Subject: Bed-top knee exerciser for our rehabilitation catalogue

Hello,

We sell to orthopaedic wards, physiotherapy clinics and equipment-hire firms. They have asked for a continuous passive motion machine for the knee. It lies on the bed and slowly bends and straightens the patient's leg after surgery. We expect to sell 300 a year.

It should move the knee from 10 degrees of hyperextension to 140 degrees of flexion with a 20 kg leg in it, at up to 150 degrees a minute averaged over the stroke. Either leg must fit, with knees up to 200 mm wide and 390 to 450 mm from knee to ankle. Our patients' thighs differ by 120 mm. The foot needs support that tilts 25 degrees each way. The angle shown should be within 5 degrees of the patient's own.

One nurse carries it from bed to bed, so it may weigh 15 kg at most. The base may be 1,000 mm long, and the rigid parts 400 mm wide over everything that sticks out.

It runs from 230 V mains on a standard IEC C13 cord, and is rated at 45 W. IEC 60601-1 applies. The patient must be able to stop it while lying down. It must reverse when the leg resists, and hold the leg where it is if the power fails. A 12 mm finger must not get into the drive from above.

Drinks get spilled on these machines, and staff wipe them with disinfectant. Whatever touches the leg must come off for washing. Hire firms do their own repairs, so worn parts should come out with ordinary tools.

Please send us your proposal.

Kind regards,
Product manager, rehabilitation

---

**What the leg asks of the machine**

The hard case is a nearly straight leg, because thigh and calf then form a flat toggle. At the longest thigh setting and −10°, the thigh frame rises only 18.5° from the bed. Moments about the calf frame's foot pivot give 196 N × 342 mm = T × 183 mm, so the thigh frame carries T = 366 N. Its level part, 347 N, is the push for the leg alone. With the frame's own weight and the friction I estimate 540 N, still to be tested.

At that setting the stroke is about 574 mm. A mean of 150°/min takes a minute for 150°, or 9.6 mm/s.

**Push the calf, don't turn the knee**

| Choice | Alternative | Why it loses |
|---|---|---|
| Carriage under the calf | Gearmotor at the knee | 109 N × 391 mm − 196 N × 49 mm = 33 N m at the frame's hinge, or 55 times the chosen motor's torque, beside the patient's knee |
| Ball screw, 12 × 5 | Toothed belt, 30 mm pulley | 540 N × 15 mm = 8.1 N m, so it needs another reducer |
| Ball screw | Sliding-thread screw, about 35% efficient | 0.6 N m × 2π × 0.35 / 5 mm = 264 N: too weak |
| Carriage inside a beam | Carriage on two open rods | Fingers and drinks reach the screw |
| Four-bar at the thigh | One hinge between thigh and calf frames | The thigh frame turns 122° while the knee turns 150° |

A 24 V worm gearmotor gives 0.6 N m at 200 rpm. Through the screw, at 85%, that is 0.6 × 2π × 0.85 / 0.005 = 640 N at 16.7 mm/s. A ball screw runs backwards under load, so the self-locking worm is the brake. Two angular-contact bearings locate the screw at the motor end, and a 608 floats at the other. The nut hangs on two pins in upright slots, so it takes thrust only.

**One beam as guide, shield and backbone**

The extrusion is 132 × 52 mm and 683 mm long. The carriage's acetal sliders have 0.8 mm of play in height and 1 mm in width, for the extrusion's tolerance. A 4 mm steel post rises through a 7.5 mm slot, which a 12 mm finger enters by only 1.3 mm. Two flexible lips close the slot behind the post.

The hip pivots sit in 8 mm cheeks on the beam's hip block, so the drive's reaction closes through the beam and not through the floor trays. Each 12 mm hip pin bears 183 N from the leg alone on 14.8 mm of acetal, or 1.0 MPa on average. The load sits 22 mm outside the bush's middle, so the bush's ends may see about 10 MPa.

**A knee beside the patient's knee**

The lower thigh frame carries the load down to the base. Short upper rails lie beside the patient's thigh, tied to that frame by links, and turn on the calf rails at the knee. A potentiometer there reads the angle.

The four-bar follows the patient best at short thigh settings. At the longest, the raw reading may be up to 24° out by estimate. The motor's encoder gives the carriage's travel per degree, from which the processor finds the setting and corrects the reading.

In flexion the carriage meets the hip block before the knee meets its own stop, so a stalled drive doesn't load the links. In extension the knee's stop usually comes first. I size the links for 1,000 N at the carriage, 30% more than the motor's current limit allows, and estimate up to 870 N in each. The link steps 18 mm sideways. If its ends share the moment, a 3 mm link would see 870 × 9 / 30 mm³ = 261 MPa, which S235 would not bear. The dog-leg runs up to 24 mm off the line of pull and would add 870 × 24 / 200 mm³ = 104 MPa, and the two together are more than even S355 bears. So the links are 4 mm thick: 870 × 9 / 53 mm³ + 870 × 24 / 267 mm³ = 226 MPa. Their 4.5 mm bushes and 9 mm sleeves serve all eight pivots. But on the bushes' 7 mm, flange included, the sideways moment gives 870 × 9 / 65 mm³ = 120 MPa at the ends, and acetal yields near 65 MPa. The eyes, with 9 mm left beside the hole, may see 870 × 9 / 24 mm³ + 870 / 36 mm² = 350 MPa, too near S355's 355. So the link pivots need longer bronze bushes and wider eyes, or the links a smaller step, before release. A stall test must then show that both ends share the sideways moment and that their bushes bear it.

**Fitting different legs**

Chromed 16 mm tubes slide in 20 mm tubes, and star knobs clamp them. The thigh has 140 mm of adjustment and keeps 64 mm of overlap at full length. The calf spans 355 to 505 mm. At the ankle, each knob draws a stub against a rubber washer, and a pin in a slot limits the tilt to 30° each way.

The thigh pad hangs on the calf sling by a soft gusset and slides on a steel plate, so no gap opens under the hollow of the knee.

**Mains, leads and stopping**

The C14 inlet has a fuse in line and neutral, the rocker switches both, and the bare foot tray has its own earth stud. An encapsulated medical supply feeds the board. Leads to the hip end lie in two covered ducts of the beam. A coiled cord follows the moving thigh rail, and a 1.5 m plug-in lead serves the hand controller. A hook-and-loop tie, not in the model yet, is to gather its slack on the bed beside the beam, clear of the frame.

Both keypads have a stop key. Either one drops a latched relay in the motor's lead without the processor. Each end of travel has a knee switch and a beam switch in one normally closed loop. The bridge limits the motor to 1.5 A, which is 640 × 1.5 / 1.25 = about 770 N at the carriage. Reversal has to come well before that, at a current set by test.

**Processes for 300 a year**

| Pieces | Material | Process and what it asks |
|---|---|---|
| Foot housing, hip shell | ABS V0, ABS | Vacuum formed: 4° draft, round edges, routed openings |
| Beam | Aluminium 6063-T6 | Extruded with a closed roof, then slit |
| Rails, thigh tubes, strut bow | Steel S235 | Sawn or bent tube, welded |
| Knee discs, shanks, bosses | Steel S235 | Turned and milled, welded |
| Links, yoke, post | Steel S355 | Laser cut; links and yoke bent |
| Sliding tubes | Steel S235, chromed | Sawn, turned at one end, milled scale |
| Carriage, bearing blocks | Aluminium 6061-T6 | Milled |
| Sliders; bushes, collars | Acetal | Milled; turned |
| Knee caps; controller halves | Acetal; ABS | Injection moulded, for snap tabs and bosses |
| Sling, covers, straps | Vinyl on knit, fabric | Cut, formed and sewn |

Motor, screw, bearings, supply, switches, knobs and buckle are bought.

**Building and repairing it**

The carriage goes into the beam with its screw, then the end blocks close it. Trays, motor and electrics follow. The leads are laid in the open ducts before the covers and shells go on. The frame joins at the hip, strut foot, lugs and knees, and its soft parts come last. Each knee switch is set 1° past its end of the range.

Eight screws from below hold both shells. The hip shell's wings lie under the thigh tubes, so the thigh frame is drawn off its sliding tubes, and these come off the hip pins, before that shell can lift. The frame's eight screwed pivots come apart with a hex key, and the knee caps pry off.

**Check against the brief**

| Target | Verdict |
|---|---|
| −10 to 140° | Missed in part: at thigh settings of about 290 to 395 mm flexion ends short of 140°, near 138° at worst. At 340 mm the strut foot would have to come within 189 mm of the hip axis, and it stops at 195. These are the frame's angles; at the longest setting the patient's own may differ by up to 24°, so both ends are to be tested. The lengths of four-bar and strut have to be worked out anew for both, perhaps with a longer beam. Moving the carriage's stop alone won't do: at the shortest setting the knee meets its own at 192 mm |
| 20 kg leg | Met by estimate: 640 N against 540 N; to be tested |
| 150°/min | Met: 16.7 mm/s against 9.6 |
| Either leg, 200 mm knee | Met: symmetrical cradle, 238 mm between inner knee caps |
| Knee to ankle 390 to 450 mm | Met: 355 to 505 mm |
| Thighs differing by 120 mm | Met: 136 mm at the straight knee |
| Foot tilt 25° | Met: 30° each way |
| Angle within 5° | To be tested after correction |
| 15 kg | Met: about 13 kg |
| 1,000 mm base, 400 mm width | Met: 886 mm; about 361 mm over the calf knobs |
| 230 V, 45 W | Met: motor 30 W and electronics 2.5 W, through a supply about 85% efficient, take 32.5 / 0.85 = 38 W. A stall at the bridge's limit of 1.5 A asks the supply for 24 × 1.5 + 2.5 = 38.5 W, or about 45 W from the mains, until the machine reverses. A limit of 2 A would ask for 50.5 W, more than the 45 W supply is rated for |
| IEC 60601-1 | To be tested |
| Stop while lying down | Stop key on the hand controller. Its lead starts at the foot end, so 0.9 m would reach only some 250 mm past the hip pivots. At 1.5 m it reaches some 850 mm past them; to be tested with patients |
| Reversal on resistance | To be tested |
| Holding without power | Self-locking worm; to be tested under load |
| 12 mm finger | Met: 7.5 mm slot |
| Spills | Gutter and two 5 mm drains; to be tested. The free joints have no seals, so disinfectant reaches their bushes: we have to ask which agents the wards use, and try acetal, ABS, paint and vinyl in them before release |
| Washing | Met: sling, pads and boot come off by hook and loop |
| Ordinary tools | Met for shells, pivots and drive; the welded frames are replaced whole |

**Open points**

The model that follows still lacks this, and it holds up its release:
- full knee range
- link pivots that bear a stall

design.py (build123d, millimetres) builds the pieces and their assembly, and ends with product, the parts list, where each made piece names the folder of its shop programs. Its other words: bodies: what moves as one, the first standing still; joins: how the copies of a body hold; joints: a tree, each at 0 in the pose drawn; flexible: thin and springy; stops: copies that meet at the end of a range; loops: pins that close a linkage; couples: gears, screws, belts and cables; followers: pushed along until they touch; cables: drawn only; order: each copy with the way it comes from, and how far; show: about six seconds of the product at work; bends: pressed aside as the other moves; carries: the load of its use; yearly: how many are made in a year; spec: the ratings, loads, sizes and flows of such a product; drives: what moves each axis; tools: tool points with their payload; unit: two parts of one bought reducer or screw. Part 1 of 4:

FILE: design.py
"""Bed-top knee continuous passive motion machine. X runs from the foot end to the hip axis at x = 0."""

from functools import cache
from math import acos, atan2, copysign, cos, degrees, hypot, radians, sin, sqrt, tan

from build123d import *


NEAR, FAR = -1, 1
SIDES = (NEAR, FAR)
ON_BASE = (Align.CENTER, Align.CENTER, Align.MIN)
HANGING = (Align.CENTER, Align.CENTER, Align.MAX)
PLATE, SHEET = 3, 2  # two sheet thicknesses, each bent at a radius of one thickness unless it is S355; links and post are 4 thick

# Linkage
HIP_Z = 26
THIGH_SET, THIGH_RANGE, THIGH_ANGLE = 272, (260, 400), 30  # hip axis to lug
CALF_SET, CALF_RANGE, CALF_ANGLE = 473, (355, 505), 8  # knee axis to ankle axis
KNEE_RANGE, ANKLE_SWING = (-10, 140), 30
KNEE_STOPS = (-13, 148)  # its switches are set to 1 past the range; the second stop only keeps the links from going over centre
LUG_BACK, LUG_DROP = 99, 28  # from the knee axis, along and under the calf rail
FOOT_BACK, FOOT_DROP = 475, 153  # the strut foot, likewise
LOWER_ARM, UPPER_ARM, LINK_SPAN = 105, 94, 107
RAIL_Y, THIGH_Y = 140, 122

# Frame tubes
TUBE_D, TUBE_WALL = 20, 1.8
INNER_D, INNER_WALL = 16, 3  # the wall bears the knob's stud
RAIL_START, CALF_RAIL_END, UPPER_RAIL_END = 38, 328, 112
THIGH_TUBE_ENDS = (-14, 204)  # from the lug
CALF_KNOB_AT, CALF_KNOB_LEAN, THIGH_KNOB_AT = 298, 50, 186
COLLAR_D, COLLAR_LAP, COLLAR_NOSE = 23, 10, 8
COLLAR_RADII = [COLLAR_D / 2 + 0.1, TUBE_D / 2 + 0.1, TUBE_D / 2 - TUBE_WALL]
INNER_END_D, INNER_END_PAST = 15.9, 1  # turned before plating, to slip into its socket
PIN_D, PIN_LENGTH, PIN_BACK, PIN_GROOVE = 4, 5, 5, 1.7  # stop pins
PIN_TIGHT, PIN_PLAY = 0.03, 0.4
THIGH_PIN_TURN, CALF_PIN_TURN = 0, 90  # from underneath toward +y: under the calf rails the struts bar a punch
HIP_SOCKET_FLOOR, ANKLE_SOCKET_FLOOR, SOCKET_ROOM = 8, 9, 0.3  # each inner tube ends clear of its socket's floor, so that its cross pin alone places it
THIGH_INNER_ENDS, CALF_INNER_ENDS = (-260, HIP_SOCKET_FLOOR - SOCKET_ROOM), (ANKLE_SOCKET_FLOOR + SOCKET_ROOM, 243)  # from the hip and ankle axes
TICK_PITCH, TICK_W, TICK_DEPTH = 10, 1, 0.3
BOW_TOP, BOW_KINK, BOW_CROSS_Y, BOW_R, BOW_WALL, EAR_LENGTH = 282, 75, 62, 40, 2, 35
BOW_START = 2  # its ends stop short of the rails' axes

# Pivots
BOSS_D, BOSS_FOOT, PIVOT_BOSS_TOP, KNOB_BOSS_TOP, KNOB_HOLE_D = 12, 7, 15.5, 18, 6.6  # heights from the tube's axis
BUSH_D, BUSH_BORE, BUSH_PROUD, BUSH_FLANGE_D, BUSH_FLANGE = 11, 8.2, 0.5, 18, 2.5
PIVOT_GAP, SLEEVE_LENGTH = 1.5, 9  # each eye floats 1 either way, which takes up the widths of the welded frames
TAP_CLEAR_D = 5.5  # in the tube under each pivot boss, so that the thread runs right through
KNOB_STUD, KNOB_HUB, KNOB_TOP, KNOB_D, KNOB_CAP_D = 12, 7, 18, 38, 20
EYE_W = 20  # lugs, ears and links
LINK_T = 4  # lugs and ears are one PLATE thick, and stand off by the difference, so that all pivots take the same bush and sleeve
LINK_DIP, LINK_TURN, LINK_R, JOGGLE_AT, JOGGLE_ANGLE = 28, 58, 40, 11.5, 60

# Knee hinge; sizes along the axis count from the parting
DISC_D, DISC_GAP, DISC_TOP, DISC_RECESS_D = 36, 0.5, 14, 31
CALF_DISC_FLOOR, THIGH_DISC_FLOOR = 6.5, 5
CAP_GROOVE_D, CAP_GROOVE = 31.8, (8.9, 10.4)
STOP_D, STOP_LENGTH, STOP_R = 5, 18, 11.5
STOP_SWING, DISC_CLOCK = (KNEE_STOPS[1] - KNEE_STOPS[0]) / 2 - 1, 35  # the track's play gives the last degree
TRACK_SKEW = (sum(KNEE_STOPS) - sum(KNEE_RANGE)) / 2  # the switches stand evenly about the range, the track about the stops
KNEE_BUSH_D, KNEE_BUSH_FLANGE_D, KNEE_BORE, KNEE_JOURNAL_D = 12, 15, 10, 9.85  # the bush closes by 0.06 when it is pressed in
KNEE_SEAT_D, KNEE_SEAT_FLAT, KNEE_SEAT_END, KNEE_THREAD_D, KNEE_TAIL = 8, 3.2, 6, 6, 14.5
KNEE_HEAD_D, KNEE_HEAD, THRUST_WASHER_T = 13.5, (6.15, 7.75), 1
POT_SHAFT_D, POT_FLAT, POT_SHAFT_TOP, POT_SPACER, POT_STUD = 6, 1.5, 17, 4.5, 6
POT_SCREW_R, POT_SCREW_ANGLE, LEAD_HOLE_D, LEAD_HOLE_Z = 11.5, 25, 4.6, 9.8
TRIP_SIZE, TRIP_AT, TRIP_HOLES = (5, 7.5, 2.5), (4.3, 9.75), [(1, -2), (1, 2)]  # the knee's limit switches
CARRIER_RADII, CARRIER_ANGLES, CARRIER_SET = (7.2, 15.3), (4, 77), 4  # each switch is set 4 degrees either way on its carrier
LEVER_ROOT, LEVER_LENGTH, LEVER_LEAN, LEVER_TAB = (-2.7, -3.45), 6.5, 30, (2.5, 0.2, 2)
TRIP_TERMINAL_X, TRIP_TERMINALS_Y = 3.2, (-1.5, 1.5)
SHANK_START, NECK_END, SHANK_SPIGOT_D, SHANK_SPIGOT = 14, 31, 16.2, 10
CAP_D, CAP_HEIGHT, CAP_WALL = 35, 7, 1.6
TAB_COUNT, TAB_W, TAB_T, TAB_LENGTH, TAB_BACK_ANGLE, TAB_LEAD_ANGLE = 4, 5, 0.9, 5.5, 40, 25
PRY_NOTCH = (2, 6, 0.7)  # on the underside

# Hip and ankle
HEAD_D, HEAD_W, HEAD_FLOOR = 28, 22, 1.5
AXLE_D, AXLE_END_D, AXLE_END, AXLE_HEAD_D, AXLE_HEAD = 12, 8, 20, 18, 3
CHEEK_Y, CHEEK_T, CHEEK_HEIGHT, CHEEK_NOSE, CHEEK_SCREWS_Z, CHEEK_SINK_D, CHEEK_THREAD = 93, 8, 38, 14, (-10, 10), 14, 14  # y of its inner face
HIP_BUSH_D, HIP_BUSH_FLANGE_D, HIP_FLOAT = 16, 20, 0.5
CLIP_D, CLIP_T, CLIP_BACK, SET_GROOVE_D, SET_GROOVE_W = 9, 1.1, 3.2, 7, 4.4  # grooves for a DIN 6799 clip and for the set screw
HEAD_Y = THIGH_Y - HEAD_W / 2  # its inner face
HIP_JOURNAL = HEAD_Y - CHEEK_Y + BUSH_PROUD + HIP_FLOAT
SOCKET_D = INNER_D  # H8, takes the turned end of an inner tube
CLAMP_D, CLAMP_BORE, CLAMP_BORE_DEPTH, CLAMP_PIN_R, CLAMP_PIN_LENGTH = 36, 16, 19, 13.5, 24
CLAMP_PIN_DEPTH = 19.5  # its hole is blind, with a wall behind the drill's point
STUB_D, STUB_FLANGE_D, STUB_FLANGE, STUB_LENGTH, STUB_SPIGOT_D, STUB_BORE = CLAMP_BORE - 0.06, 36, 8, 18, 14, 5  # the flange keeps the yoke clear of the knob
# The knob's point bears on the 45 degree flank of a groove, and so draws the stub's flange onto a friction washer
DRAW_D, DRAW_EDGES, DRAW_TIP_R = 12.8, (-3.5, 1.7), 7  # the groove's floor, from the knob's axis
FRICTION_T, FRICTION_SET = 1, 0.8
YOKE_BACK, YOKE_R, YOKE_EDGES = 79, 24, (-24, 27)  # behind, under and over the ankle axis
SOLE_LENGTH, SOLE_W, SOLE_RISE = 264, 118, 89  # its middle over the ankle axis
FOOTPLATE_LENGTH, FOOTPLATE_W = 250, 104

# Base
FOOT_HEIGHT = 4
TRAY_TOP = FOOT_HEIGHT + PLATE
BEAM_ENDS, BEAM_Z, BEAM_R, BEAM_FLAT_Y, BEAM_WALL = (-745, -62), 40, 26, 40, 2.5  # both ends lie under the shells
BEAM_TOP = BEAM_Z + BEAM_R
SLOT_W = 7.5  # in the beam and in the foot housing: too narrow for a finger
# Each seal's bead slides into a keyhole under the beam's roof; the lips meet, and the post presses them down
SEAL_AT, SEAL_BEAD_D, SEAL_T, SEAL_DROOP, SEAL_GAP = (9.5, BEAM_TOP - 3.7), 2.8, 1, 15, 0.1
KEYHOLE_D, KEYHOLE_MOUTH, KEYHOLE_BOSS_D, KEYHOLE_THREAD, SEAL_SCREW = 3.3, 1.6, 6.6, 7.5, 6
SEAL_ENDS = (BEAM_ENDS[0], BEAM_ENDS[1] - SEAL_SCREW)  # between the drip tray and a screw in the keyhole
DUCT_EDGES, STRIP_EDGES, STRIP_T = (21, 38), (19, 40), 1.2
BEAM_SCREW_X = -334  # a blanking screw, without load
DRAINS_X, DRAIN_D = (-660, -230), 5  # in the beam's floor, outside both shells
GUARD_X, GUARD_W, GUARD_HEIGHT, GUARD_T = -702, 136, 24, 6
WAY_Y, WAY_HEIGHT = 33.2, 40.4
SCREW_Z = BEAM_Z - BEAM_R + BEAM_WALL + WAY_HEIGHT / 2
PORT_D, PORT_CORE, PORT_THREAD = 8, 3.3, 16
PORTS = [(y, z) for y in (-38, 38) for z in (-10, 10)]  # from the screw's axis
SCREW_D, SCREW_LEAD, NUT_D, NUT_PCD, NUT_FLANGE = 12, 5, 24, 32, 10
NUT_SCREWS = [(a * NUT_PCD / 2 * cos(radians(30)), b * NUT_PCD / 2 * sin(radians(30))) for a in SIDES for b in SIDES]
CARRIAGE_LENGTH, CARRIAGE_W, CARRIAGE_HEIGHT = 80, 54, 36
# The nut hangs on two pins in upright slots, so that it takes thrust only
TRUNNION, TRUNNION_BORE, TRUNNION_PIN_D, TRUNNION_PIN_LENGTH, NUT_FLOAT = (40, 30, 12), NUT_D + 0.1, 6, 12, 1
CARRIAGE_BORE, NUT_ROOM_D, NUT_ROOM_DEPTH = SCREW_D + 3, NUT_D + 2 * NUT_FLOAT, 22.5
FORK_W, FORK_DEPTH = TRUNNION[0] + 2 * NUT_FLOAT, TRUNNION[2] + 1.5
TRUNNION_X = (CARRIAGE_LENGTH - TRUNNION[2]) / 2
POST_T, POST_R, POST_PIN_D, POST_PIN_LENGTH, POST_PIN_HEAD_D = 4, 11, 12, 16, 15
POST_AHEAD, POST_NECK = 28, 29.5  # the strut foot lies so far ahead of the carriage and over the post's underside, which passes the end block
# Post and guards rise out of the slot as a ramp each way, which lifts a finger off beam and housing; from the strut foot
RAMP_ENDS, RAMP_ANGLES, RAMP_DROPS = (-POST_R, 26), (35, 22), (11, 25.5)
POST_GUARD_DROP, POST_GUARD_T, GUARD_PIN_D, GUARD_PINS_X = 18.5, 15, 3, (-4, 24)  # the guards fill the room under the ears
POST_LEG, POST_TAIL, POST_HOLE_PITCH, POST_HOLE_Z, POST_DOWEL_D, POST_FASTENER = (38, 82), 102, 11, 13, 5, 16
REBATE_Z, REBATE_R, REBATE_PLAY = 5, 6.5, 0.5
REBATE_WALL = 6  # left at the carriage's foot end, as the target of that end's limit switch
SLIDER_HEIGHT, SLIDER_T, SLIDER_SCREWS, SLIDER_SINK_D = 39.6, 5.7, (-28, 18), 10  # milled: 0.8 under the extruded way in height, 1 in width
SLIDER_NOSE = 25  # the end stop at the hip: at every thigh setting it comes before the knee's own, so the drive never loads the links in flexion
BLOCK_T, BLOCK_W, BLOCK_TOP, BLOCK_THROAT_D, BLOCK_SCREWS_Y = 20, 132, 21, 18, (-26, 26)
BLOCK_DROP, BLOCK_THREAD, SLIDER_THREAD = SCREW_Z - TRAY_TOP, 12, 11
BEARING_D, BEARING_BORE, BEARING_W, SPACER_W = 22, 8, 7, 3
THRUST_SEAT, FREE_SEAT = 2 * BEARING_W - 0.3, 2 * BEARING_W  # the thrust pair stands proud, and is clamped by its plate
RETAINER_T, RETAINER_D, RETAINER_BORE, RETAINER_PCD, RETAINER_EAR_R, RETAINER_THREAD = 4, 30, 18, 32, 5.5, 10
RETAINER_SCREWS = [(RETAINER_PCD / 2 * cos(radians(a)), RETAINER_PCD / 2 * sin(radians(a))) for a in (60, 180, 300)]
DRIP_TRAY, DRIP_WALL, DRIP_FLOOR = (74, 22, 8), 3, 1.5
LIMIT_AT, LIMIT_LENGTH = (22, 11), 50
LIMIT_FACES = (0.5, 0.5 - SLIDER_NOSE)  # from the beam's ends: each switch trips 1.5 before the end stop, and is never struck
COUPLING_X, COUPLING_D, HUB_LENGTH = -791, 20, 10
MOTOR_X, BRACKET_W, BRACKET_TOP, BRACKET_FOOT, MOUNT_HEIGHT = -811, 88, 18, 38, 8
MOTOR_SCREWS = [(y, z) for y in (-11, 31) for z in (-11, 11)]
MOUNTS = [(MOTOR_X + x, y) for x in (14, 31) for y in (-36, 36)]
SUPPLY_AT, SUPPLY_SIZE, SUPPLY_SCREWS = (-748, 126), (109, 52, 33.5), (-49, 49)
INLET_X, INLET_Y, INLET_Z, INLET_SIZE, INLET_SCREWS, INLET_TAB = -848, -49, 33, (28, 31), (-18.5, 18.5), (56, 56)
EARTH_AT, CLINCH_HOLE_D = (-822, -95), 4.2
MAINS_D, MAINS_X, MAINS_PITCH, MAINS_RISE, MAINS_CLIPS_Y = 2.8, -836, 3, 2.5, (-88, 0, 80)
BOARD_AT, BOARD_SIZE, BOARD_T, BOARD_INSET, STANDOFF = (-768, -110), (90, 84), 1.6, 4.5, 10
BOARD_PLUGS = {"supply": (32, 35), "motor": (-27, 35), "foot limit": (-12, 35), "hip limit": (0, 35), "sensor": (16.5, 35), "handset": (38, -12), "keypad": (39, 15)}
BOARD_HOLES = [(a * (BOARD_SIZE[0] / 2 - BOARD_INSET), b * (BOARD_SIZE[1] / 2 - BOARD_INSET)) for a in SIDES for b in SIDES]
FOOT_TRAY_PLAN = [(-694, 66), (-670, 156), (-678, 167), (-804, 167), (-845, 111), (-852, 70)]  # within 4 of the housing all round
HIP_TRAY_PLAN = [(-200, 98), (-152, 138), (-110, 155), (-72, 156), (-36, 131), (-34, 102), (14, 102), (20, 92), (20, 70), (-8, 32)]
RUBBER_FEET = [(x, s * y) for x, y in ((-816, 120), (-695, 148), (-105, 135), (-6, 80)) for s in SIDES]

# Shells; plans give the half at +y on the floor
SHELL_WALL, SHELL_RIM, SHELL_DRAFT, SHELL_EDGE_R, SHELL_CORNER_R = 3, 3, 4, 8, 16
HOUSING_PLAN = [(-687, 68), (-658, 173.5), (-806, 173.5), (-852, 113), (-859, 70)]
HOUSING_CROWN, CROWN_R = [(63, 70), (68, 67), (150, 60), (155, 56.5), (190, 46)], 9  # y, z: a raised middle just over the beam, a deck and a lower rim
KEYPAD_AT, KEYPAD_D, KEYPAD_TAIL_Y, KEYPAD_HOLE_D = (-741, -115), 66, 4, 10  # the hole lies between the keys, so that each has the shell behind it
SWITCH_AT, SOCKET_AT, PANEL_HOLE_D = (-133, 39), (-115, 20), 16  # y, z on the hipward face
BEAM_PLAY, INLET_NOTCH, GASKET, ADHESIVE = 1, (52, 52), 1, 0.18
HIP_PLAN, HIP_HEIGHT, HIP_CORNER_R = [(27, 110), (-207, 106)], 82, 14
TOE_SLOPE = [(26, 38), (-12, 82)]  # x, z
SCOOP_X, SCOOP_R, SCOOP_LEAN = 2, 80, 27
WING_PLAN = [(-24, 135), (-66, 168), (-116, 167), (-162, 146), (-203, 108)]
WING_CORNERS, WING_EDGE_R, WING_ROOT_R = (16, 16, 100, 100, 22), 6, 9
WING_TOP = [(-260, 66), (-125, 21), (20, 19)]  # x, z
CHANNEL_Y, CHANNEL_END, CHANNEL_FLOOR, CHANNEL_R = 70, -56, 71, 4.5
HOUSING_SLOT = (-814, -670)  # it ends 10 past the post's nose
HIP_BAY, HIP_BAY_W, HIP_BAY_R = (-220, -106), 90, 10  # open over the beam: post and guards stay 25 from its edges
AXLE_NOTCH, SENSOR_AT, SENSOR_HOLE_D = 24, (-82, 42), 12
LUMP_SIZE, LUMP_REACH = (16, 12), 10  # the blocks bonded into the shells
HOUSING_LUMPS_X, HIP_LUMPS_Y = (-785, -725), (84, 76)

SLING_T, SLING_ENDS, SLING_DROP, SLING_SLOPE, SLING_R = 2, (39, 275), 27, 45, 12
FLAP_W, FLAP_R, FLAP_ANGLE = 22, 8, 60  # each side passes round its rail, and closes on the sling's underside
TAPE_T, TAPE_INSET, PAD_TAPE, SOLE_TAPE_X = 2, 2, (80, 50), -72  # hook and loop, both halves together
SLING_NOTCH, SLING_NOTCH_R, SLING_NOTCH_ANGLE, NOTCH_HEM, HEM_W, SKIN = 32, 9, 25, 5, 9, 1
CALF_PAD, CALF_PAD_AT = (220, 182, 16, 13), 151  # length, width, corner radius, height
THIGH_PAD, THIGH_PAD_ANGLE = (168, 224, 14, 11), 19
SOLE_PAD = (252, 106, 52.5, 11)
PAD_R, BINDING, BACKING_T, FOAM_INSET = 8, 3, 2, 5
# A vinyl gusset joins the soft thigh pad to the calf sling, so the pad stays at the knee and slides on the steel plate
GUSSET_W, GUSSET_GAP, GUSSET_LAP, GUSSET_R, GUSSET_SWING = 180, 4, 15, 10, [-40, 130]  # the gap lies each side of its fold
# The plate stays 25 over the hip shell; its tongue reaches into the channel, and its lip leads the pad on; from the pad's middle
THIGH_LEG_ENDS, THIGH_LEG_PAST = (-52, -26), 4  # each leg ends so far under its tube's axis
TONGUE_END, TONGUE_W, TONGUE_R, LIP_W, LIP_LENGTH, LIP_ANGLE = 10, 100, 12, 196, 11, 45
THIGH_LEG_Y = THIGH_Y - TUBE_D / 2 - 2 * PLATE
HEEL_T, HEEL_LENGTH, HEEL_RISE, HEEL_CORNER_R, HEEL_BINDING, HEEL_LEAN = 5, 142, 106, 32, 8, 7
POCKET_START = -30
STRAP_W, STRAP_T, STRAP_HEM = 50, 3, 6
HOOK_TAPE, LOOP_TAPE, STRAP_TAPE_BACK = (30, 70), (30, 180), 16  # from the strap's end
NEAR_STRAP = dict(at=215, steps=[(13.5, -160), 35, (60, 28)], tongue=100, skew=-14)
FAR_STRAP = dict(at=194, steps=[(13.5, -122), 22, (40, -58)], tongue=212, skew=-34)
WEB_W, WEB_T, WEB_ROOT, WEB_RISE = 25, 1.5, (-58, 34), 30  # the foot strap is sewn on so that it points over the instep
BAR_D, LOCK_BAR_D, BUCKLE_T, BUCKLE_CHEEK, PRONG_ROOT = 5, 4.5, 8, 3, (5.5, 10)  # the buckle's ladder lock
# The strap is one straight length. Unbuckled, it folds down from its root, passes round the ladder lock's two bars, and its tail lies over the calf tube
WEB_HANGING = [40, (5, 124, 3), 26, (10, 143, 41), 118]
WEB_LOCKED = [((BAR_D + WEB_T) / 2, 205, 0), 10, ((LOCK_BAR_D + WEB_T) / 2, -45, 0)]
WEB_TAIL = [23, (6, -107, 58), 75, (10, -136, -25), 78]
WEB_STEPS = WEB_HANGING + WEB_LOCKED + WEB_TAIL
INSTEP_PAD, INSTEP_T, INSTEP_HEM, INSTEP_BACK = (46, 46), 4, 5, 41  # its middle lies so far from the buckle's bar
PAD_SLEEVE, PAD_SLEEVE_PLAY, PAD_SLEEVE_R, PAD_SLEEVE_ANGLE, KEEPER = (44, 40), 0.2, 1.5, 40, (29, 14, 6)
CARD_SIZE, CARD_T, CARD_EYE, CARD_RING_R, CARD_AT = (88, 190), 0.5, 86, 6.5, (-86.5, -12, -12)
CORD_TIE_X, POCKET_PLAY = 38, 0.2
SENSOR_LEAD_D, LEAD_TIE_X, LEAD_UNDER_RAIL = 3.4, 78, (-7.5, -9.1)

# Hand controller
HANDSET_PLAN = [(88, 31), (-12, 33), (-32, 45), (-88, 43)]
HANDSET_CORNERS, HANDSET_PARTING, HANDSET_TOP, HANDSET_WALL = (18, 30, 20, 14), 15, 34, 2.5
HANDSET_DRAFT, HANDSET_EDGE_R = 2, 8
HANDSET_BOARD_PLAN = [(74, 25), (-16, 25), (-36, 37), (-81, 37)]
HANDSET_BOSSES = [(x, s * y) for x, y in ((-76, 32), (68, 19)) for s in SIDES]
LENS, LENS_X, LENS_T, WINDOW = (34, 62), -52, 1, (24, 52)
KEYS, KEYS_X, KEYS_DEPTH, KEYS_SLOT, KEYS_SLOT_X = (88, 40), 18, 0.6, (3, 14), -19  # the slot passes the keys' bare tail, 11 wide
GRIP_RIBS = [2 + 11 * k for k in range(6)]
RELIEF_NECK_D, RELIEF_BOSS_D, LEAD_D = 8, 17, 4.5
HANDSET_PLUGS = {"lead": (54, 0), "keys": (-8, 0), "display": (LENS_X - 12, 0)}
HANDSET_AT, HANDSET_YAW = (-157, 19), 5


def turned(x, z, angle):
    """The point x, z after a turn about +Y."""
    a = radians(angle)
    return x * cos(a) + z * sin(a), z * cos(a) - x * sin(a)


def corner(a, b, opposite):
    """The angle between two sides of a triangle."""
    return degrees(acos((a * a + b * b - opposite * opposite) / (2 * a * b)))


def spot(frame, x=0, y=0, z=0):
    return [round(v, 3) for v in (frame * Pos(x, y, z)).position]


def way(frame, x=0, y=0, z=0):
    return [round(v, 5) for v in (frame * Pos(x, y, z)).position - frame.position]


def outward(side, lean=90):
    """Turns +Z from upright toward that side."""
    return Rot(-side * lean, 0, 0)


def both_halves(half):
    return half + [(x, -y) for x, y in reversed(half)]


# The frames of the links: X lies along each, toward the hip
HIP = Pos(0, 0, HIP_Z) * Rot(0, THIGH_ANGLE, 0)
LOWER = HIP * Pos(-THIGH_SET, 0, 0)
CALF = LOWER * Rot(0, CALF_ANGLE - THIGH_ANGLE, 0) * Pos(LUG_BACK, 0, LUG_DROP)
KNEE, LOWER_PIVOT = CALF.position, (LOWER * Pos(LOWER_ARM, 0, 0)).position
DIAGONAL = LOWER_PIVOT - KNEE
UPPER_ANGLE = degrees(atan2(-DIAGONAL.Z, DIAGONAL.X)) - corner(DIAGONAL.length, UPPER_ARM, LINK_SPAN)
UPPER = Pos(KNEE) * Rot(0, UPPER_ANGLE, 0)
FLEXION = UPPER_ANGLE - CALF_ANGLE
CHORD = (UPPER * Pos(UPPER_ARM, 0, 0)).position - LOWER_PIVOT
LINK = Pos(LOWER_PIVOT) * Rot(0, LINK_DIP - degrees(atan2(CHORD.Z, CHORD.X)), 0)
BOW_SLOPE = degrees(atan2(FOOT_DROP, FOOT_BACK - BOW_TOP))
BOW_LENGTH = hypot(FOOT_DROP, FOOT_BACK - BOW_TOP) - EAR_LENGTH
BOW = CALF * Pos(-BOW_TOP, 0, 0) * Rot(0, -BOW_SLOPE, 0)
STRUT_FOOT = (CALF * Pos(-FOOT_BACK, 0, -FOOT_DROP)).position
POST_HEIGHT = STRUT_FOOT.Z - SCREW_Z
POST_X = -CARRIAGE_LENGTH / 2 - POST_AHEAD
CARRIAGE = Pos(STRUT_FOOT.X - POST_X, 0, SCREW_Z)
ANKLE = CALF * Pos(-CALF_SET, 0, 0)
FOOT = Pos(ANKLE.position)
SOLE = FOOT * Pos(PLATE - YOKE_BACK, 0, SOLE_RISE) * Location(Plane((0, 0, 0), (0, 0, 1), (1, 0, 0)))
BOOT = SOLE * Pos(0, 0, TAPE_T)
GUSSET = CALF * Pos(GUSSET_GAP - SLING_ENDS[0], 0, -SLING_DROP - SLING_T / 2)
PAD = GUSSET * Rot(0, THIGH_PAD_ANGLE - CALF_ANGLE, 0) * Pos(GUSSET_GAP + BINDING + THIGH_PAD[0] / 2, 0, 0)
CALF_PAD_SEAT = CALF * Pos(-CALF_PAD_AT, 0, SLING_T / 2 - SLING_DROP)
HANDSET = CALF * Pos(*HANDSET_AT, SLING_T / 2 - SLING_DROP + CALF_PAD[3] + HANDSET_PARTING) * Rot(0, 0, HANDSET_YAW)


def carriage_travel(flexion, thigh_length=THIGH_SET):
    """How far the carriage stands from its drawn place at that knee angle."""
    x, z = turned(UPPER_ARM, 0, flexion)
    x, z = x + LUG_BACK, z + LUG_DROP
    thigh = degrees(atan2(-z, x)) + corner(LOWER_ARM, hypot(x, z), LINK_SPAN)
    x, z = turned(thigh_length, 0, thigh)
    reach = hypot(x + FOOT_BACK - LUG_BACK, z + FOOT_DROP - LUG_DROP)
    return round(-sqrt(reach**2 - (STRUT_FOOT.Z - HIP_Z) ** 2) - STRUT_FOOT.X, 1)


TRAVEL = [carriage_travel(angle, THIGH_RANGE[1]) for angle in KNEE_RANGE]  # the longest thigh takes the longest stroke


# Shells


def plan(half, radii, inset):
    """A symmetric outline with round corners, drawn in by inset."""
    with BuildSketch() as outline:
        Polygon(*both_halves(half), align=None)
        for (x, y), radius in zip(half, radii):
            fillet(outline.vertices().filter_by(lambda v: hypot(v.X - x, abs(v.Y) - y) < 0.01), radius)
        if inset:
            offset(amount=-inset)
    face = outline.face()
    return face if face.normal_at().Z > 0 else -face


def skyline(points, radius, inset):
    """All that lies under a line of points with round corners, drawn in by inset."""
    with BuildSketch() as outline:
        Polygon((points[0][0], -50), *points, (points[-1][0], -50), align=None)
        fillet([v for v in outline.vertices() if any(hypot(v.X - x, v.Y - y) < 0.01 for x, y in points[1:-1])], radius)
        if inset:
            offset(amount=-inset)
    return outline.sketch


def drafted(outline, height):
    with BuildPart() as wall:
        extrude(outline, height, taper=SHELL_DRAFT)
    return wall.part


def creases(part):
    """The edges above the floor at which two faces meet at an angle."""
    meeting = {}
    for face in part.faces():
        for edge in face.edges():
            meeting.setdefault(edge, []).append(face.normal_at(edge @ 0.5))
    return [edge for edge, normals in meeting.items() if (edge @ 0.5).Z > 1 and normals[0].dot(normals[-1]) < 0.99]


@cache
def housing_body(inset):
    """The foot housing as a solid: its outside at 0, its forming tool at one wall."""
    walls = drafted(plan(HOUSING_PLAN, [SHELL_CORNER_R] * 5, inset), 85)
    crown = skyline([(-y, z) for y, z in reversed(HOUSING_CROWN)] + HOUSING_CROWN, CROWN_R, inset)
    with BuildPart() as body:
        extrude(Plane.YZ * crown, 1000, both=True)
        add(walls, mode=Mode.INTERSECT)
        fillet(creases(body.part), SHELL_EDGE_R - inset)
    return body.part


@cache
def hip_body(inset):
    """The hip shell as a solid: two toes with a scoop between, a wing each side, a channel over the beam."""
    walls = drafted(plan(HIP_PLAN, [HIP_CORNER_R] * 2, inset), HIP_HEIGHT + 5)
    (x0, z0), (x1, z1) = TOE_SLOPE
    ridge = skyline([(-230, HIP_HEIGHT), (x1, z1), (x0 + (x0 - x1) / 2, z0 + (z0 - z1) / 2)], 45, inset)
    scoop = Plane((SCOOP_X + SCOOP_R / cos(radians(SCOOP_LEAN)), 0, 0), z_dir=(-sin(radians(SCOOP_LEAN)), 0, cos(radians(SCOOP_LEAN))))
    wing_walls = drafted(plan(WING_PLAN, WING_CORNERS, inset), 55)
    wing_top = skyline(WING_TOP, 120, inset)
    with BuildPart() as wing:
        extrude(Plane.XZ * wing_top, 200, both=True)
        add(wing_walls, mode=Mode.INTERSECT)
        fillet(creases(wing.part), WING_EDGE_R - inset)
    with BuildPart() as channel:
        with BuildSketch(Plane.XY.offset(CHANNEL_FLOOR - inset)):
            with Locations((CHANNEL_END - 100, 0)):
                RectangleRounded(200 + 2 * inset, 2 * (CHANNEL_Y + inset), 16 + inset)
        extrude(amount=30, taper=-SHELL_DRAFT)
        fillet(channel.edges().group_by(Axis.Z)[0], CHANNEL_R + inset)
    with BuildPart() as body:
        extrude(Plane.XZ * ridge, 200, both=True)
        add(walls, mode=Mode.INTERSECT)
        with Locations(scoop):
            Cylinder(SCOOP_R + inset, 400, mode=Mode.SUBTRACT)
        fillet(creases(body.part), SHELL_EDGE_R - inset)
        add(channel.part, mode=Mode.SUBTRACT)
        fillet(creases(body.part), CHANNEL_R - inset)
        add(wing.part)
        fillet([edge for edge in creases(body.part) if 95 < abs((edge @ 0.5).Y) < HEAD_Y and (edge @ 0.5).Z < 60], WING_ROOT_R + inset)
    return body.part


def holes_at(places, d, depth):
    """Plain holes, each sunk along -Z of its place."""
    return [place * Solid.make_cylinder(d / 2, depth, Plane((0, 0, -depth))) for place in places]


def stadium(play):
    with BuildSketch() as outline:
        with Locations((0, BEAM_Z)):
            SlotCenterToCenter(2 * BEAM_FLAT_Y, 2 * (BEAM_R + play))
    return outline.sketch


def beam_notch():
    """The opening for the beam in a shell, open to the floor."""
    with BuildSketch() as notch:
        add(stadium(BEAM_PLAY))
        with Locations((0, (BEAM_Z - 10) / 2)):
            Rectangle(2 * (BEAM_FLAT_Y + BEAM_R + BEAM_PLAY), BEAM_Z + 10)
    return notch.sketch


def arch(width, top, radius):
    with BuildSketch() as notch:
        with Locations((0, (top - 10) / 2)):
            Rectangle(width, top + 10)
        fillet(notch.vertices().group_by(Axis.Y)[-1], radius)
    return notch.sketch


def axle_notch():
    return arch(AXLE_NOTCH, HIP_Z + AXLE_NOTCH / 2, AXLE_NOTCH / 2 - 1)


def inlet_notch():
    return arch(*INLET_NOTCH, 5)


def housing_slot():
    with BuildSketch() as slot:
        with Locations((sum(HOUSING_SLOT) / 2, 0)):
            SlotOverall(HOUSING_SLOT[1] - HOUSING_SLOT[0], SLOT_W)
    return slot.sketch


def hip_bay():
    with BuildSketch() as bay:
        with Locations((sum(HIP_BAY) / 2, 0)):
            RectangleRounded(HIP_BAY[1] - HIP_BAY[0], HIP_BAY_W, HIP_BAY_R)
    return bay.sketch


def on_wall(a, b, y, z):
    """The place on the drafted wall over the plan's line a to b, Z outward."""
    along = (Vector(*b) - Vector(*a)).normalized()
    out = Vector(along.Y, -along.X)
    lean = radians(SHELL_DRAFT)
    floor = Vector(*a) + along * ((y + out.Y * z * tan(lean) - a[1]) / along.Y)
    return Location(Plane(floor - out * z * tan(lean) + Vector(0, 0, z), along, out * cos(lean) + Vector(0, 0, sin(lean))))


NEAR_FACE = [(x, -y) for x, y in HOUSING_PLAN[1::-1]]
SWITCH, SOCKET = on_wall(*NEAR_FACE, *SWITCH_AT), on_wall(*NEAR_FACE, *SOCKET_AT)
SENSOR_SOCKET = on_wall((HIP_PLAN[1][0], 1), (HIP_PLAN[1][0], -1), *SENSOR_AT)
(DECK_Y, DECK_Z), DECK_SLOPE = HOUSING_CROWN[1], atan2(HOUSING_CROWN[1][1] - HOUSING_CROWN[2][1], HOUSING_CROWN[2][0] - HOUSING_CROWN[1][0])
KEYPAD = Pos(*KEYPAD_AT, DECK_Z + (KEYPAD_AT[1] + DECK_Y) * tan(DECK_SLOPE)) * Rot(degrees(DECK_SLOPE), 0, 0)
LUMP_DRAFT = SHELL_WALL + (TRAY_TOP + LUMP_SIZE[1] / 2) * tan(radians(SHELL_DRAFT)) + LUMP_REACH
HOUSING_LUMPS = [Pos(x, s * (HOUSING_PLAN[1][1] - LUMP_DRAFT), TRAY_TOP) * Rot(0, 0, s * 90) for x in HOUSING_LUMPS_X for s in SIDES]
HIP_LUMPS = [Pos(HIP_PLAN[1][0] + LUMP_DRAFT, s * HIP_LUMPS_Y[0], TRAY_TOP) * Rot(0, 0, 180) for s in SIDES] + [Pos(HIP_PLAN[0][0] - LUMP_DRAFT, s * HIP_LUMPS_Y[1], TRAY_TOP) for s in SIDES]


def make_foot_housing():
    outside, inside, notch, inlet, slot = housing_body(0), housing_body(SHELL_WALL), beam_notch(), inlet_notch(), housing_slot()
    with BuildPart() as housing:
        add(outside)
        add(inside, mode=Mode.SUBTRACT)
        split(bisect_by=Plane.XY.offset(SHELL_RIM))
        extrude(Plane.YZ.offset(HOUSING_PLAN[0][0] - 15) * notch, 30, mode=Mode.SUBTRACT)
        extrude(Plane.XY.offset(BEAM_TOP) * slot, 20, mode=Mode.SUBTRACT)
        extrude(Pos(0, INLET_Y) * (Plane.YZ.offset(HOUSING_PLAN[-1][0] - 2) * inlet), 12, mode=Mode.SUBTRACT)  # for the mains inlet
        add(holes_at([SWITCH * Pos(0, 0, 2), SOCKET * Pos(0, 0, 2)], PANEL_HOLE_D, 7), mode=Mode.SUBTRACT)
        add(holes_at([KEYPAD * Pos(0, KEYPAD_TAIL_Y, 2)], KEYPAD_HOLE_D, 7), mode=Mode.SUBTRACT)  # for the keypad's tail
    return housing.part


def make_hip_shell():
    outside, inside, notch, axle, bay = hip_body(0), hip_body(SHELL_WALL), beam_notch(), axle_notch(), hip_bay()
    with BuildPart() as shell:
        add(outside)
        add(inside, mode=Mode.SUBTRACT)
        split(bisect_by=Plane.XY.offset(SHELL_RIM))
        extrude(Plane.YZ.offset(HIP_PLAN[1][0] - 2) * notch, 14, mode=Mode.SUBTRACT)
        for s in SIDES:
            extrude(Plane.XZ.offset(-s * HEAD_Y) * axle, 10, dir=(0, -s, 0), mode=Mode.SUBTRACT)
        extrude(Plane.XY.offset(BEAM_TOP) * bay, 20, mode=Mode.SUBTRACT)
        add(holes_at([SENSOR_SOCKET * Pos(0, 0, 2)], SENSOR_HOLE_D, 7), mode=Mode.SUBTRACT)
    return shell.part


def make_shell_block():
    width, height = LUMP_SIZE
    lean = height / 2 * tan(radians(SHELL_DRAFT))
    with BuildPart() as block:
        with BuildSketch(Plane.XZ):
            Polygon((-6, 0), (LUMP_REACH + lean, 0), (LUMP_REACH - lean, height), (-6, height), align=None)
        extrude(amount=width / 2, both=True)
        Cylinder(2.8 / 2, height, align=ON_BASE, mode=Mode.SUBTRACT)  # pilot for a 3.5 tapping screw
    return block.part


# Base

KEYHOLES = [Pos(s * SEAL_AT[0], SEAL_AT[1]) * Rot(0, 0, s * (90 + SEAL_DROOP) + 90) for s in SIDES]  # in the beam's section; X points along the lip


def beam_section():
    """A carriage way with a keyhole for each seal under its roof, a wire duct and two screw ports each side. The roof is extruded shut, and slit afterwards."""
    floor, duct_floor = SCREW_Z - WAY_HEIGHT / 2, SCREW_Z + WAY_HEIGHT / 2 + BEAM_WALL
    web, low = WAY_Y + BEAM_WALL, (Align.MIN, Align.MIN)
    with BuildSketch() as side_room:
        add(stadium(-BEAM_WALL))
        with Locations((web, 0)):
            Rectangle(50, 80, align=low, mode=Mode.INTERSECT)
        with Locations((0, duct_floor - BEAM_WALL)):
            Rectangle(DUCT_EDGES[1] + BEAM_WALL, 20, align=low, mode=Mode.SUBTRACT)
        with Locations([(y, SCREW_Z + z) for y, z in PORTS if y > 0]):
            Circle(PORT_D / 2, mode=Mode.SUBTRACT)
        fillet(side_room.vertices().filter_by(lambda v: v.Y > duct_floor - 3 or v.X < web + 0.1), 1)
        with Locations([(y, SCREW_Z + z) for y, z in PORTS if y > 0]):
            Circle(PORT_CORE / 2)
            Polygon((0, 0), (5, -5 * tan(radians(30))), (5, 5 * tan(radians(30))), align=None)
    with BuildSketch() as way_room:
        half = [(WAY_Y, floor), (WAY_Y, floor + WAY_HEIGHT), (DUCT_EDGES[0] - BEAM_WALL, floor + WAY_HEIGHT), (DUCT_EDGES[0] - BEAM_WALL, BEAM_TOP - BEAM_WALL)]
        Polygon(*half, *[(-y, z) for y, z in reversed(half)], align=None)
        with Locations(KEYHOLES):
            Circle(KEYHOLE_BOSS_D / 2, mode=Mode.SUBTRACT)
        fillet(way_room.vertices().filter_by(lambda v: abs(v.X) > SEAL_AT[0]), 0.5)
        with Locations(KEYHOLES):
            Circle(KEYHOLE_D / 2)
            Rectangle(KEYHOLE_BOSS_D, KEYHOLE_MOUTH, align=(Align.MIN, Align.CENTER))
    with BuildSketch() as duct:
        with Locations((sum(DUCT_EDGES) / 2, duct_floor + 5)):
            RectangleRounded(DUCT_EDGES[1] - DUCT_EDGES[0], 10, 1)
        with Locations((STRIP_EDGES[0] - 0.2, BEAM_TOP - STRIP_T)):
            Rectangle(STRIP_EDGES[1] - STRIP_EDGES[0] + 0.4, 5, align=low)
    rooms = [side_room.sketch, duct.sketch]
    rooms += [mirror(room, Plane.YZ) for room in rooms]
    with BuildSketch() as section:
        add(stadium(0))
        add([way_room.sketch, *rooms], mode=Mode.SUBTRACT)
    return section.sketch


BEAM_SCREW = Pos(BEAM_SCREW_X, -BEAM_FLAT_Y - BEAM_R, BEAM_Z) * outward(NEAR)
SEAL_SCREWS = [Pos(BEAM_ENDS[1], s * SEAL_AT[0], SEAL_AT[1]) * Rot(0, 90, 0) for s in SIDES]


def make_beam():
    section = beam_section()
    with BuildPart() as beam:
        extrude(Plane.YZ.offset(BEAM_ENDS[0]) * section, BEAM_ENDS[1] - BEAM_ENDS[0], dir=(1, 0, 0))
        add(holes_at([Pos(x, y, SCREW_Z + z) * Rot(0, s * 90, 0) for s, x in zip(SIDES, BEAM_ENDS) for y, z in PORTS], 4, PORT_THREAD), mode=Mode.SUBTRACT)
        with Locations((sum(BEAM_ENDS) / 2, 0, BEAM_TOP)):
            Box(BEAM_ENDS[1] - BEAM_ENDS[0], SLOT_W, BEAM_WALL, align=HANGING, mode=Mode.SUBTRACT)
        add(holes_at([BEAM_SCREW], 4, 5) + holes_at(SEAL_SCREWS, 4, KEYHOLE_THREAD), mode=Mode.SUBTRACT)
        add(holes_at([Pos(x, 0, BEAM_Z - BEAM_R + BEAM_WALL) for x in DRAINS_X], DRAIN_D, BEAM_WALL), mode=Mode.SUBTRACT)
    return beam.part


def make_finger_guard():
    """Closes the foot housing under the beam's round sides; Y is up."""
    beam = stadium(0.5)
    with BuildPart() as guard:
        with BuildSketch():
            with Locations((0, TRAY_TOP + GUARD_HEIGHT / 2)):
                Rectangle(GUARD_W, GUARD_HEIGHT)
            add(beam, mode=Mode.SUBTRACT)
        extrude(amount=GUARD_T)
    return guard.part


def make_duct_cover():
    with BuildPart() as cover:
        Box(BEAM_ENDS[1] - BEAM_ENDS[0], STRIP_EDGES[1] - STRIP_EDGES[0], STRIP_T, align=(Align.MIN, Align.CENTER, Align.MIN))
    return cover.part


def seal_section():
    """About the bead; the lip has a round tip."""
    reach = (SEAL_AT[0] - (SEAL_GAP + SEAL_T) / 2) / cos(radians(SEAL_DROOP))
    with BuildSketch() as section:
        Circle(SEAL_BEAD_D / 2)
        with Locations((reach / 2, 0)):
            SlotCenterToCenter(reach, SEAL_T)
    return section.sketch


def make_slot_seal():
    section = seal_section()
    with BuildPart() as seal:
        extrude(Plane.YZ * section, SEAL_ENDS[1] - SEAL_ENDS[0], dir=(1, 0, 0))
    return seal.part


def drip_pocket():
    with BuildSketch() as pocket:
        with Locations((DRIP_WALL - DRIP_TRAY[0], 0)):
            RectangleRounded(DRIP_TRAY[0] + 10, DRIP_TRAY[1] - 2 * DRIP_WALL, 4.5, align=(Align.MIN, Align.CENTER))
    return pocket.sketch


def drip_outline():
    with BuildSketch() as outline:
        Rectangle(*DRIP_TRAY[:2], align=(Align.MAX, Align.CENTER))
        fillet(outline.vertices().group_by(Axis.X)[0], 4.5 + DRIP_WALL)
    return outline.sketch


def make_drip_tray():
    """A gutter under the housing's slot, which drains into the beam at x = 0; its walls shut the seals' keyholes"""
    outline, pocket = drip_outline(), drip_pocket()
    with BuildPart() as tray:
        extrude(outline, DRIP_TRAY[2])
        extrude(Plane.XY.offset(DRIP_FLOOR) * pocket, DRIP_TRAY[2], mode=Mode.SUBTRACT)
    return tray.part


BLOCKS = [Pos(x, 0, SCREW_Z) * Location(Plane((0, 0, 0), (0, s, 0), (s, 0, 0))) for s, x in zip(SIDES, BEAM_ENDS)]  # Z away from the beam, Y up


def block_outline(arms):
    """The hip's block has an arm out to each cheek."""
    arm_top = CHEEK_HEIGHT - BLOCK_DROP
    with BuildSketch() as outline:
        with Locations((0, -BLOCK_DROP)):
            RectangleRounded(BLOCK_W, BLOCK_TOP + BLOCK_DROP, 3, align=(Align.CENTER, Align.MIN))
            if arms:
                RectangleRounded(2 * CHEEK_Y, CHEEK_HEIGHT, 1, align=(Align.CENTER, Align.MIN))
        if arms:
            fillet([outline.vertices().sort_by_distance((s * BLOCK_W / 2, arm_top))[0] for s in SIDES], 8)
    return outline.sketch


def bearing_block(outline, seat):
    with BuildPart() as block:
        with BuildSketch():
            add(outline)
            Circle(BLOCK_THROAT_D / 2, mode=Mode.SUBTRACT)
            with Locations(PORTS):
                Circle(4.5 / 2, mode=Mode.SUBTRACT)
            with Locations(LIMIT_AT):
                Circle(8 / 2, mode=Mode.SUBTRACT)  # M8 x 1
        extrude(amount=BLOCK_T)
        add(holes_at([Pos(0, 0, BLOCK_T)], BEARING_D, seat), mode=Mode.SUBTRACT)  # H7, for 608 and 708A bearings
        chamfer(block.edges().filter_by(GeomType.CIRCLE).filter_by(lambda e: abs(e.radius - BEARING_D / 2) < 0.01).sort_by(Axis.Z)[-1], 0.4)
        add(holes_at([Pos(y, -BLOCK_DROP, BLOCK_T / 2) * Rot(90, 0, 0) for y in BLOCK_SCREWS_Y], 5, BLOCK_THREAD), mode=Mode.SUBTRACT)
    return block.part


def make_end_block():
    blank = bearing_block(block_outline(False), THRUST_SEAT)
    with BuildPart() as block:
        add(blank)
        add(holes_at([Pos(*p, BLOCK_T) for p in RETAINER_SCREWS], 4, RETAINER_THREAD), mode=Mode.SUBTRACT)
    return block.part


CHEEK_TAPS = [Pos(s * CHEEK_Y, HIP_Z - SCREW_Z + z, BLOCK_T / 2) * Rot(0, s * 90, 0) for s in SIDES for z in CHEEK_SCREWS_Z]
CHEEK_SCREWS = [(BEAM_ENDS[1] + BLOCK_T / 2, z) for z in CHEEK_SCREWS_Z]


def make_hip_block():
    """Takes the hip's load from both cheeks into the beam."""
    blank = bearing_block(block_outline(True), FREE_SEAT)
    with BuildPart() as block:
        add(blank)
        add(holes_at(CHEEK_TAPS, 6, CHEEK_THREAD), mode=Mode.SUBTRACT)
    return block.part


def cheek_outline():
    """About the hip axis."""
    with BuildSketch() as outline:
        with Locations((CHEEK_NOSE, 0)):
            Rectangle(CHEEK_NOSE - BEAM_ENDS[1], CHEEK_HEIGHT, align=(Align.MAX, Align.CENTER))
        fillet(outline.vertices().group_by(Axis.X)[-1], CHEEK_NOSE)
        fillet(outline.vertices().group_by(Axis.X)[0], 2)
    return outline.sketch


def make_hip_cheek():
    outline = cheek_outline()
    with BuildPart() as cheek:
        extrude(outline, CHEEK_T)
        Hole(HIP_BUSH_D / 2)
        with Locations([(*p, CHEEK_T) for p in CHEEK_SCREWS]):
            CounterSinkHole(6.6 / 2, CHEEK_SINK_D / 2, counter_sink_angle=90)
    return cheek.part


def make_bearing_plate():
    with BuildPart() as plate:
        with BuildSketch() as outline:
            RegularPolygon(RETAINER_PCD / 2 + 2 * RETAINER_EAR_R, 3, rotation=60)
            fillet(outline.vertices(), RETAINER_EAR_R)
            Circle(RETAINER_D / 2)
            Circle(RETAINER_BORE / 2, mode=Mode.SUBTRACT)
            with Locations(RETAINER_SCREWS):
                Circle(4.5 / 2, mode=Mode.SUBTRACT)
        extrude(amount=RETAINER_T)
    return plate.part


def ramp(drop):
    """Where the two ramps have fallen to that depth under the strut foot."""
    return [(x + s * (drop - RAMP_DROPS[0]) / tan(radians(angle)), -drop) for s, x, angle in zip(SIDES, RAMP_ENDS, RAMP_ANGLES)]


GUARD_PINS = [(x, -(RAMP_DROPS[0] + POST_GUARD_DROP) / 2) for x in GUARD_PINS_X]
POST_DOWELS, POST_SCREWS = [[(sum(POST_LEG) / 2 + s * k * POST_HOLE_PITCH, POST_HOLE_Z - POST_HEIGHT) for s in SIDES] for k in (1.5, 0.5)]


def post_outline():
    """About the strut foot. Its raked lower edges press the seals down."""
    top, bottom = CARRIAGE_HEIGHT / 2 + REBATE_PLAY - POST_HEIGHT, CARRIAGE_BORE / 2 - POST_HEIGHT
    (nose, tail), shoulder = ramp(RAMP_DROPS[1]), ramp(RAMP_DROPS[0])
    corners = [(nose, 0.5), ((POST_AHEAD, -POST_NECK), 10), ((POST_LEG[0], top), 4), ((POST_LEG[0], bottom), 2), ((POST_LEG[1], bottom), REBATE_R - REBATE_PLAY), ((POST_LEG[1], top), 4),
               ((POST_TAIL, tail[1]), 0.5), (tail, 20), (shoulder[1], 10), ((POST_R, shoulder[1][1]), 6), ((POST_R, 0), 0), ((-POST_R, 0), 0), (shoulder[0], 6)]
    with BuildSketch() as outline:
        Polygon(*[at for at, _ in corners], align=None)
        for at, radius in corners:
            if radius:
                fillet(outline.vertices().sort_by_distance(at)[0], radius)
        Circle(POST_R)
        Circle(POST_PIN_D / 2, mode=Mode.SUBTRACT)
    return outline.sketch

def make_post():
    """Two dowels take its load into the carriage, and two screws hold it there."""
    outline = post_outline()
    with BuildPart() as post:
        extrude(outline, POST_T)
        for places, d in ((POST_DOWELS, POST_DOWEL_D + 0.02), (POST_SCREWS, 5.5), (GUARD_PINS, GUARD_PIN_D)):
            with Locations(places):
                Hole(d / 2)
    return post.part


def make_post_guard():
    with BuildPart() as guard:
        with BuildSketch() as outline:
            Polygon(*ramp(POST_GUARD_DROP), *ramp(RAMP_DROPS[0])[::-1], align=None)
            fillet(outline.vertices().group_by(Axis.Y)[-1], 10)
            fillet(outline.vertices().group_by(Axis.Y)[0], 0.8)
            with Locations(GUARD_PINS):
                Circle(GUARD_PIN_D / 2, mode=Mode.SUBTRACT)
        extrude(amount=POST_GUARD_T)
    return guard.part


def post_rebate():
    """Along X and up, open to the top."""
    start, end = REBATE_WALL - CARRIAGE_LENGTH / 2, POST_X + POST_LEG[1] + REBATE_PLAY
    with BuildSketch() as rebate:
        with Locations((end, REBATE_Z)):
            RectangleRounded(end - start, 20, REBATE_R, align=(Align.MAX, Align.MIN))
    return rebate.sketch


def trunnion_slot():
    with BuildSketch() as slot:
        with Locations((TRUNNION_X, 0)):
            SlotCenterToCenter(2 * NUT_FLOAT, TRUNNION_PIN_D + 0.05, rotation=90)
    return slot.sketch


def make_carriage():
    rebate, slot = post_rebate(), trunnion_slot()
    with BuildPart() as carriage:
        Box(CARRIAGE_LENGTH, CARRIAGE_W, CARRIAGE_HEIGHT)
        Cylinder(CARRIAGE_BORE / 2, CARRIAGE_LENGTH, rotation=(0, 90, 0), mode=Mode.SUBTRACT)
        add(holes_at([Pos(CARRIAGE_LENGTH / 2, 0, 0) * Rot(0, 90, 0)], NUT_ROOM_D, NUT_ROOM_DEPTH), mode=Mode.SUBTRACT)
        extrude(Plane.XZ.offset(-POST_T / 2) * rebate, CARRIAGE_W, dir=(0, -1, 0), mode=Mode.SUBTRACT)
        for places, d, depth in ((POST_DOWELS, POST_DOWEL_D - PIN_TIGHT, POST_FASTENER - POST_T + 1), (POST_SCREWS, 5, POST_FASTENER - POST_T + 1.5)):
            add(holes_at([Pos(POST_X + x, POST_T / 2, POST_HOLE_Z) * outward(NEAR) for x, _ in places], d, depth), mode=Mode.SUBTRACT)
        with Locations((CARRIAGE_LENGTH / 2, 0, 0)):
            Box(FORK_DEPTH, FORK_W, 2 * CARRIAGE_HEIGHT, align=(Align.MAX, Align.CENTER, Align.CENTER), mode=Mode.SUBTRACT)
        extrude(Plane.XZ * slot, CARRIAGE_W / 2, both=True, mode=Mode.SUBTRACT)
        add(holes_at([Pos(x, s * CARRIAGE_W / 2, 0) * outward(s) for x in SLIDER_SCREWS for s in SIDES], 4, SLIDER_THREAD), mode=Mode.SUBTRACT)
    return carriage.part


def make_trunnion():
    """Z lies along the screw, X across."""
    with BuildPart() as trunnion:
        with BuildSketch():
            RectangleRounded(*TRUNNION[:2], 2)
            Circle(TRUNNION_BORE / 2, mode=Mode.SUBTRACT)
            with Locations(NUT_SCREWS):
                Circle(4 / 2, mode=Mode.SUBTRACT)
        extrude(amount=TRUNNION[2] / 2, both=True)
        Cylinder((TRUNNION_PIN_D - PIN_TIGHT) / 2, TRUNNION[0], rotation=(0, 90, 0), mode=Mode.SUBTRACT)
    return trunnion.part


def tapered_eye(radius, length, low, high):
    """An eye about the origin whose tangent flanks run to low and high at x = -length."""
    touch = lambda y, s: radians(degrees(atan2(y, -length)) - s * degrees(acos(radius / hypot(y, length))))
    a, b = [(radius * cos(t), radius * sin(t)) for t in (touch(high, 1), touch(low, -1))]
    with BuildSketch() as outline:
        with BuildLine():
            Polyline(a, (-length, high), (-length, low), b)
            ThreePointArc(b, (radius, 0), a)
        make_face()
    return outline.sketch


def slider_outline():
    with BuildSketch() as outline:
        with Locations((SLIDER_NOSE / 2, 0)):
            RectangleRounded(CARRIAGE_LENGTH + SLIDER_NOSE, SLIDER_HEIGHT, 3)
    return outline.sketch


def make_slider():
    outline = slider_outline()
    with BuildPart() as slider:
        extrude(outline, SLIDER_T)
        with Locations([(x, 0, SLIDER_T) for x in SLIDER_SCREWS]):
            CounterSinkHole(4.5 / 2, SLIDER_SINK_D / 2, counter_sink_angle=90)
    return slider.part


def turned_part(profile):
    """A piece of revolution about Z, from (radius, z) points."""
    with BuildPart() as part:
        with BuildSketch(Plane.XZ):
            Polygon(*profile, align=None)
        revolve(axis=Axis.Z)
    return part.part


def post_pin_profile():
    r, head, end = (POST_PIN_D - 0.2) / 2, POST_PIN_HEAD_D / 2, POST_PIN_LENGTH / 2
    return [(r - 0.5, end), (r, end - 0.5), (r, -POST_T / 2), (head, -POST_T / 2), (head, -end)]


def make_post_pin():
    return turned_part([(5 / 2, POST_PIN_LENGTH / 2), *post_pin_profile(), (5 / 2, -POST_PIN_LENGTH / 2)])  # M5 right through


def run(start, heading, steps):
    """A line of straights (a length) and arcs (a radius and an angle, clockwise if negative)."""
    with BuildLine() as line:
        at = Vector(start)
        for step in steps:
            direction = Vector(cos(radians(heading)), sin(radians(heading)))
            if isinstance(step, tuple):
                at, heading = JernArc(at, direction, *step) @ 1, heading + step[1]
            else:
                at = Line(at, at + direction * step) @ 1
    return line.wire(), at, heading


def band(start, heading, steps, width):
    """The section of a sheet whose middle follows that line."""
    left = Vector(-sin(radians(heading)), cos(radians(heading))) * width / 2
    flanks = [run(Vector(start) + left * s, heading, [(k[0] - s * width / 2 * (1 if k[1] > 0 else -1), k[1]) if isinstance(k, tuple) else k for k in steps]) for s in SIDES]
    with BuildSketch() as section:
        with BuildLine():
            add([wire for wire, _, _ in flanks])
            Line(Vector(start) - left, Vector(start) + left)
            Line(flanks[0][1], flanks[1][1])
        make_face()
    return section.sketch


def quarter_bend(thickness):
    return band((0, thickness / 2), 0, [(1.5 * thickness, 90)], thickness)


CLINCH_NUTS = MOUNTS + [(SUPPLY_AT[0] + x, SUPPLY_AT[1]) for x in SUPPLY_SCREWS]
STANDOFFS = [(BOARD_AT[0] + x, BOARD_AT[1] + y) for x, y in BOARD_HOLES]
INLET_BEND_X = INLET_X + 2 * PLATE


def tray_holes(block, lumps):
    return [(5.5, *spot(block, y, 0, BLOCK_T / 2)[:2]) for y in BLOCK_SCREWS_Y] + [(4, *spot(p)[:2]) for p in lumps]


def foot_tray_floor():
    with BuildSketch() as floor:
        Polygon(*both_halves(FOOT_TRAY_PLAN), align=None)
        fillet(floor.vertices(), 6)
        with Locations((INLET_BEND_X + 3, INLET_Y)):
            Rectangle(30, INLET_TAB[0] + 8, align=(Align.MAX, Align.CENTER), mode=Mode.SUBTRACT)
        with Locations((INLET_BEND_X, INLET_Y)):
            Rectangle(5, INLET_TAB[0], align=(Align.MIN, Align.CENTER))
        for d, x, y in tray_holes(BLOCKS[0], HOUSING_LUMPS) + [(CLINCH_HOLE_D, *p) for p in STANDOFFS + CLINCH_NUTS] + [(4, *EARTH_AT)]:
            with Locations((x, y)):
                Circle(d / 2, mode=Mode.SUBTRACT)
    return floor.sketch


def inlet_tab():
    """Across and up from the floor."""
    with BuildSketch() as tab:
        with Locations((0, TRAY_TOP + PLATE)):
            Rectangle(INLET_TAB[0], INLET_TAB[1] - TRAY_TOP - PLATE, align=(Align.CENTER, Align.MIN))
        fillet(tab.vertices().group_by(Axis.Y)[-1], 4)
        with Locations((0, INLET_Z)):
            RectangleRounded(*INLET_SIZE, 1.5, mode=Mode.SUBTRACT)  # IEC C14 inlet with two fuses
        with Locations([(y, INLET_Z) for y in INLET_SCREWS]):
            Circle(CLINCH_HOLE_D / 2, mode=Mode.SUBTRACT)
    return tab.sketch


def make_foot_tray():
    floor, tab, bend = foot_tray_floor(), inlet_tab(), quarter_bend(PLATE)
    with BuildPart() as tray:
        extrude(Plane.XY.offset(FOOT_HEIGHT) * floor, PLATE, dir=(0, 0, 1))
        extrude(Plane((INLET_BEND_X, INLET_Y, FOOT_HEIGHT), (-1, 0, 0), (0, 1, 0)) * bend, INLET_TAB[0] / 2, both=True)
        extrude(Pos(INLET_X, INLET_Y) * (Plane.YZ * tab), PLATE, dir=(1, 0, 0))
    return tray.part


def make_hip_tray():
    with BuildPart() as tray:
        with BuildSketch(Plane.XY.offset(FOOT_HEIGHT)) as floor:
            Polygon(*both_halves(HIP_TRAY_PLAN), align=None)
            fillet(floor.vertices(), 6)
            for d, x, y in tray_holes(BLOCKS[1], HIP_LUMPS):
                with Locations((x, y)):
                    Circle(d / 2, mode=Mode.SUBTRACT)
        extrude(amount=PLATE, dir=(0, 0, 1))
    return tray.part


BRACKET_Z = TRAY_TOP + MOUNT_HEIGHT


def bracket_foot():
    with BuildSketch() as foot:
        with Locations((2 * SHEET, 0)):
            Rectangle(BRACKET_FOOT - 2 * SHEET, BRACKET_W, align=(Align.MIN, Align.CENTER))
        fillet(foot.vertices().group_by(Axis.X)[-1], 3)
        with Locations([(x - MOTOR_X, y) for x, y in MOUNTS]):
            Circle(3.4 / 2, mode=Mode.SUBTRACT)
    return foot.sketch


def bracket_face():
    """Across and up from the bracket's underside."""
    axis = SCREW_Z - BRACKET_Z
    with BuildSketch() as face:
        with Locations((0, 2 * SHEET)):
            Rectangle(BRACKET_W, axis + BRACKET_TOP - 2 * SHEET, align=(Align.CENTER, Align.MIN))
        fillet(face.vertices().group_by(Axis.Y)[-1], 3)
        with Locations((0, axis)):
            Circle(12 / 2, mode=Mode.SUBTRACT)
            with Locations(MOTOR_SCREWS):
                Circle(4.5 / 2, mode=Mode.SUBTRACT)
    return face.sketch
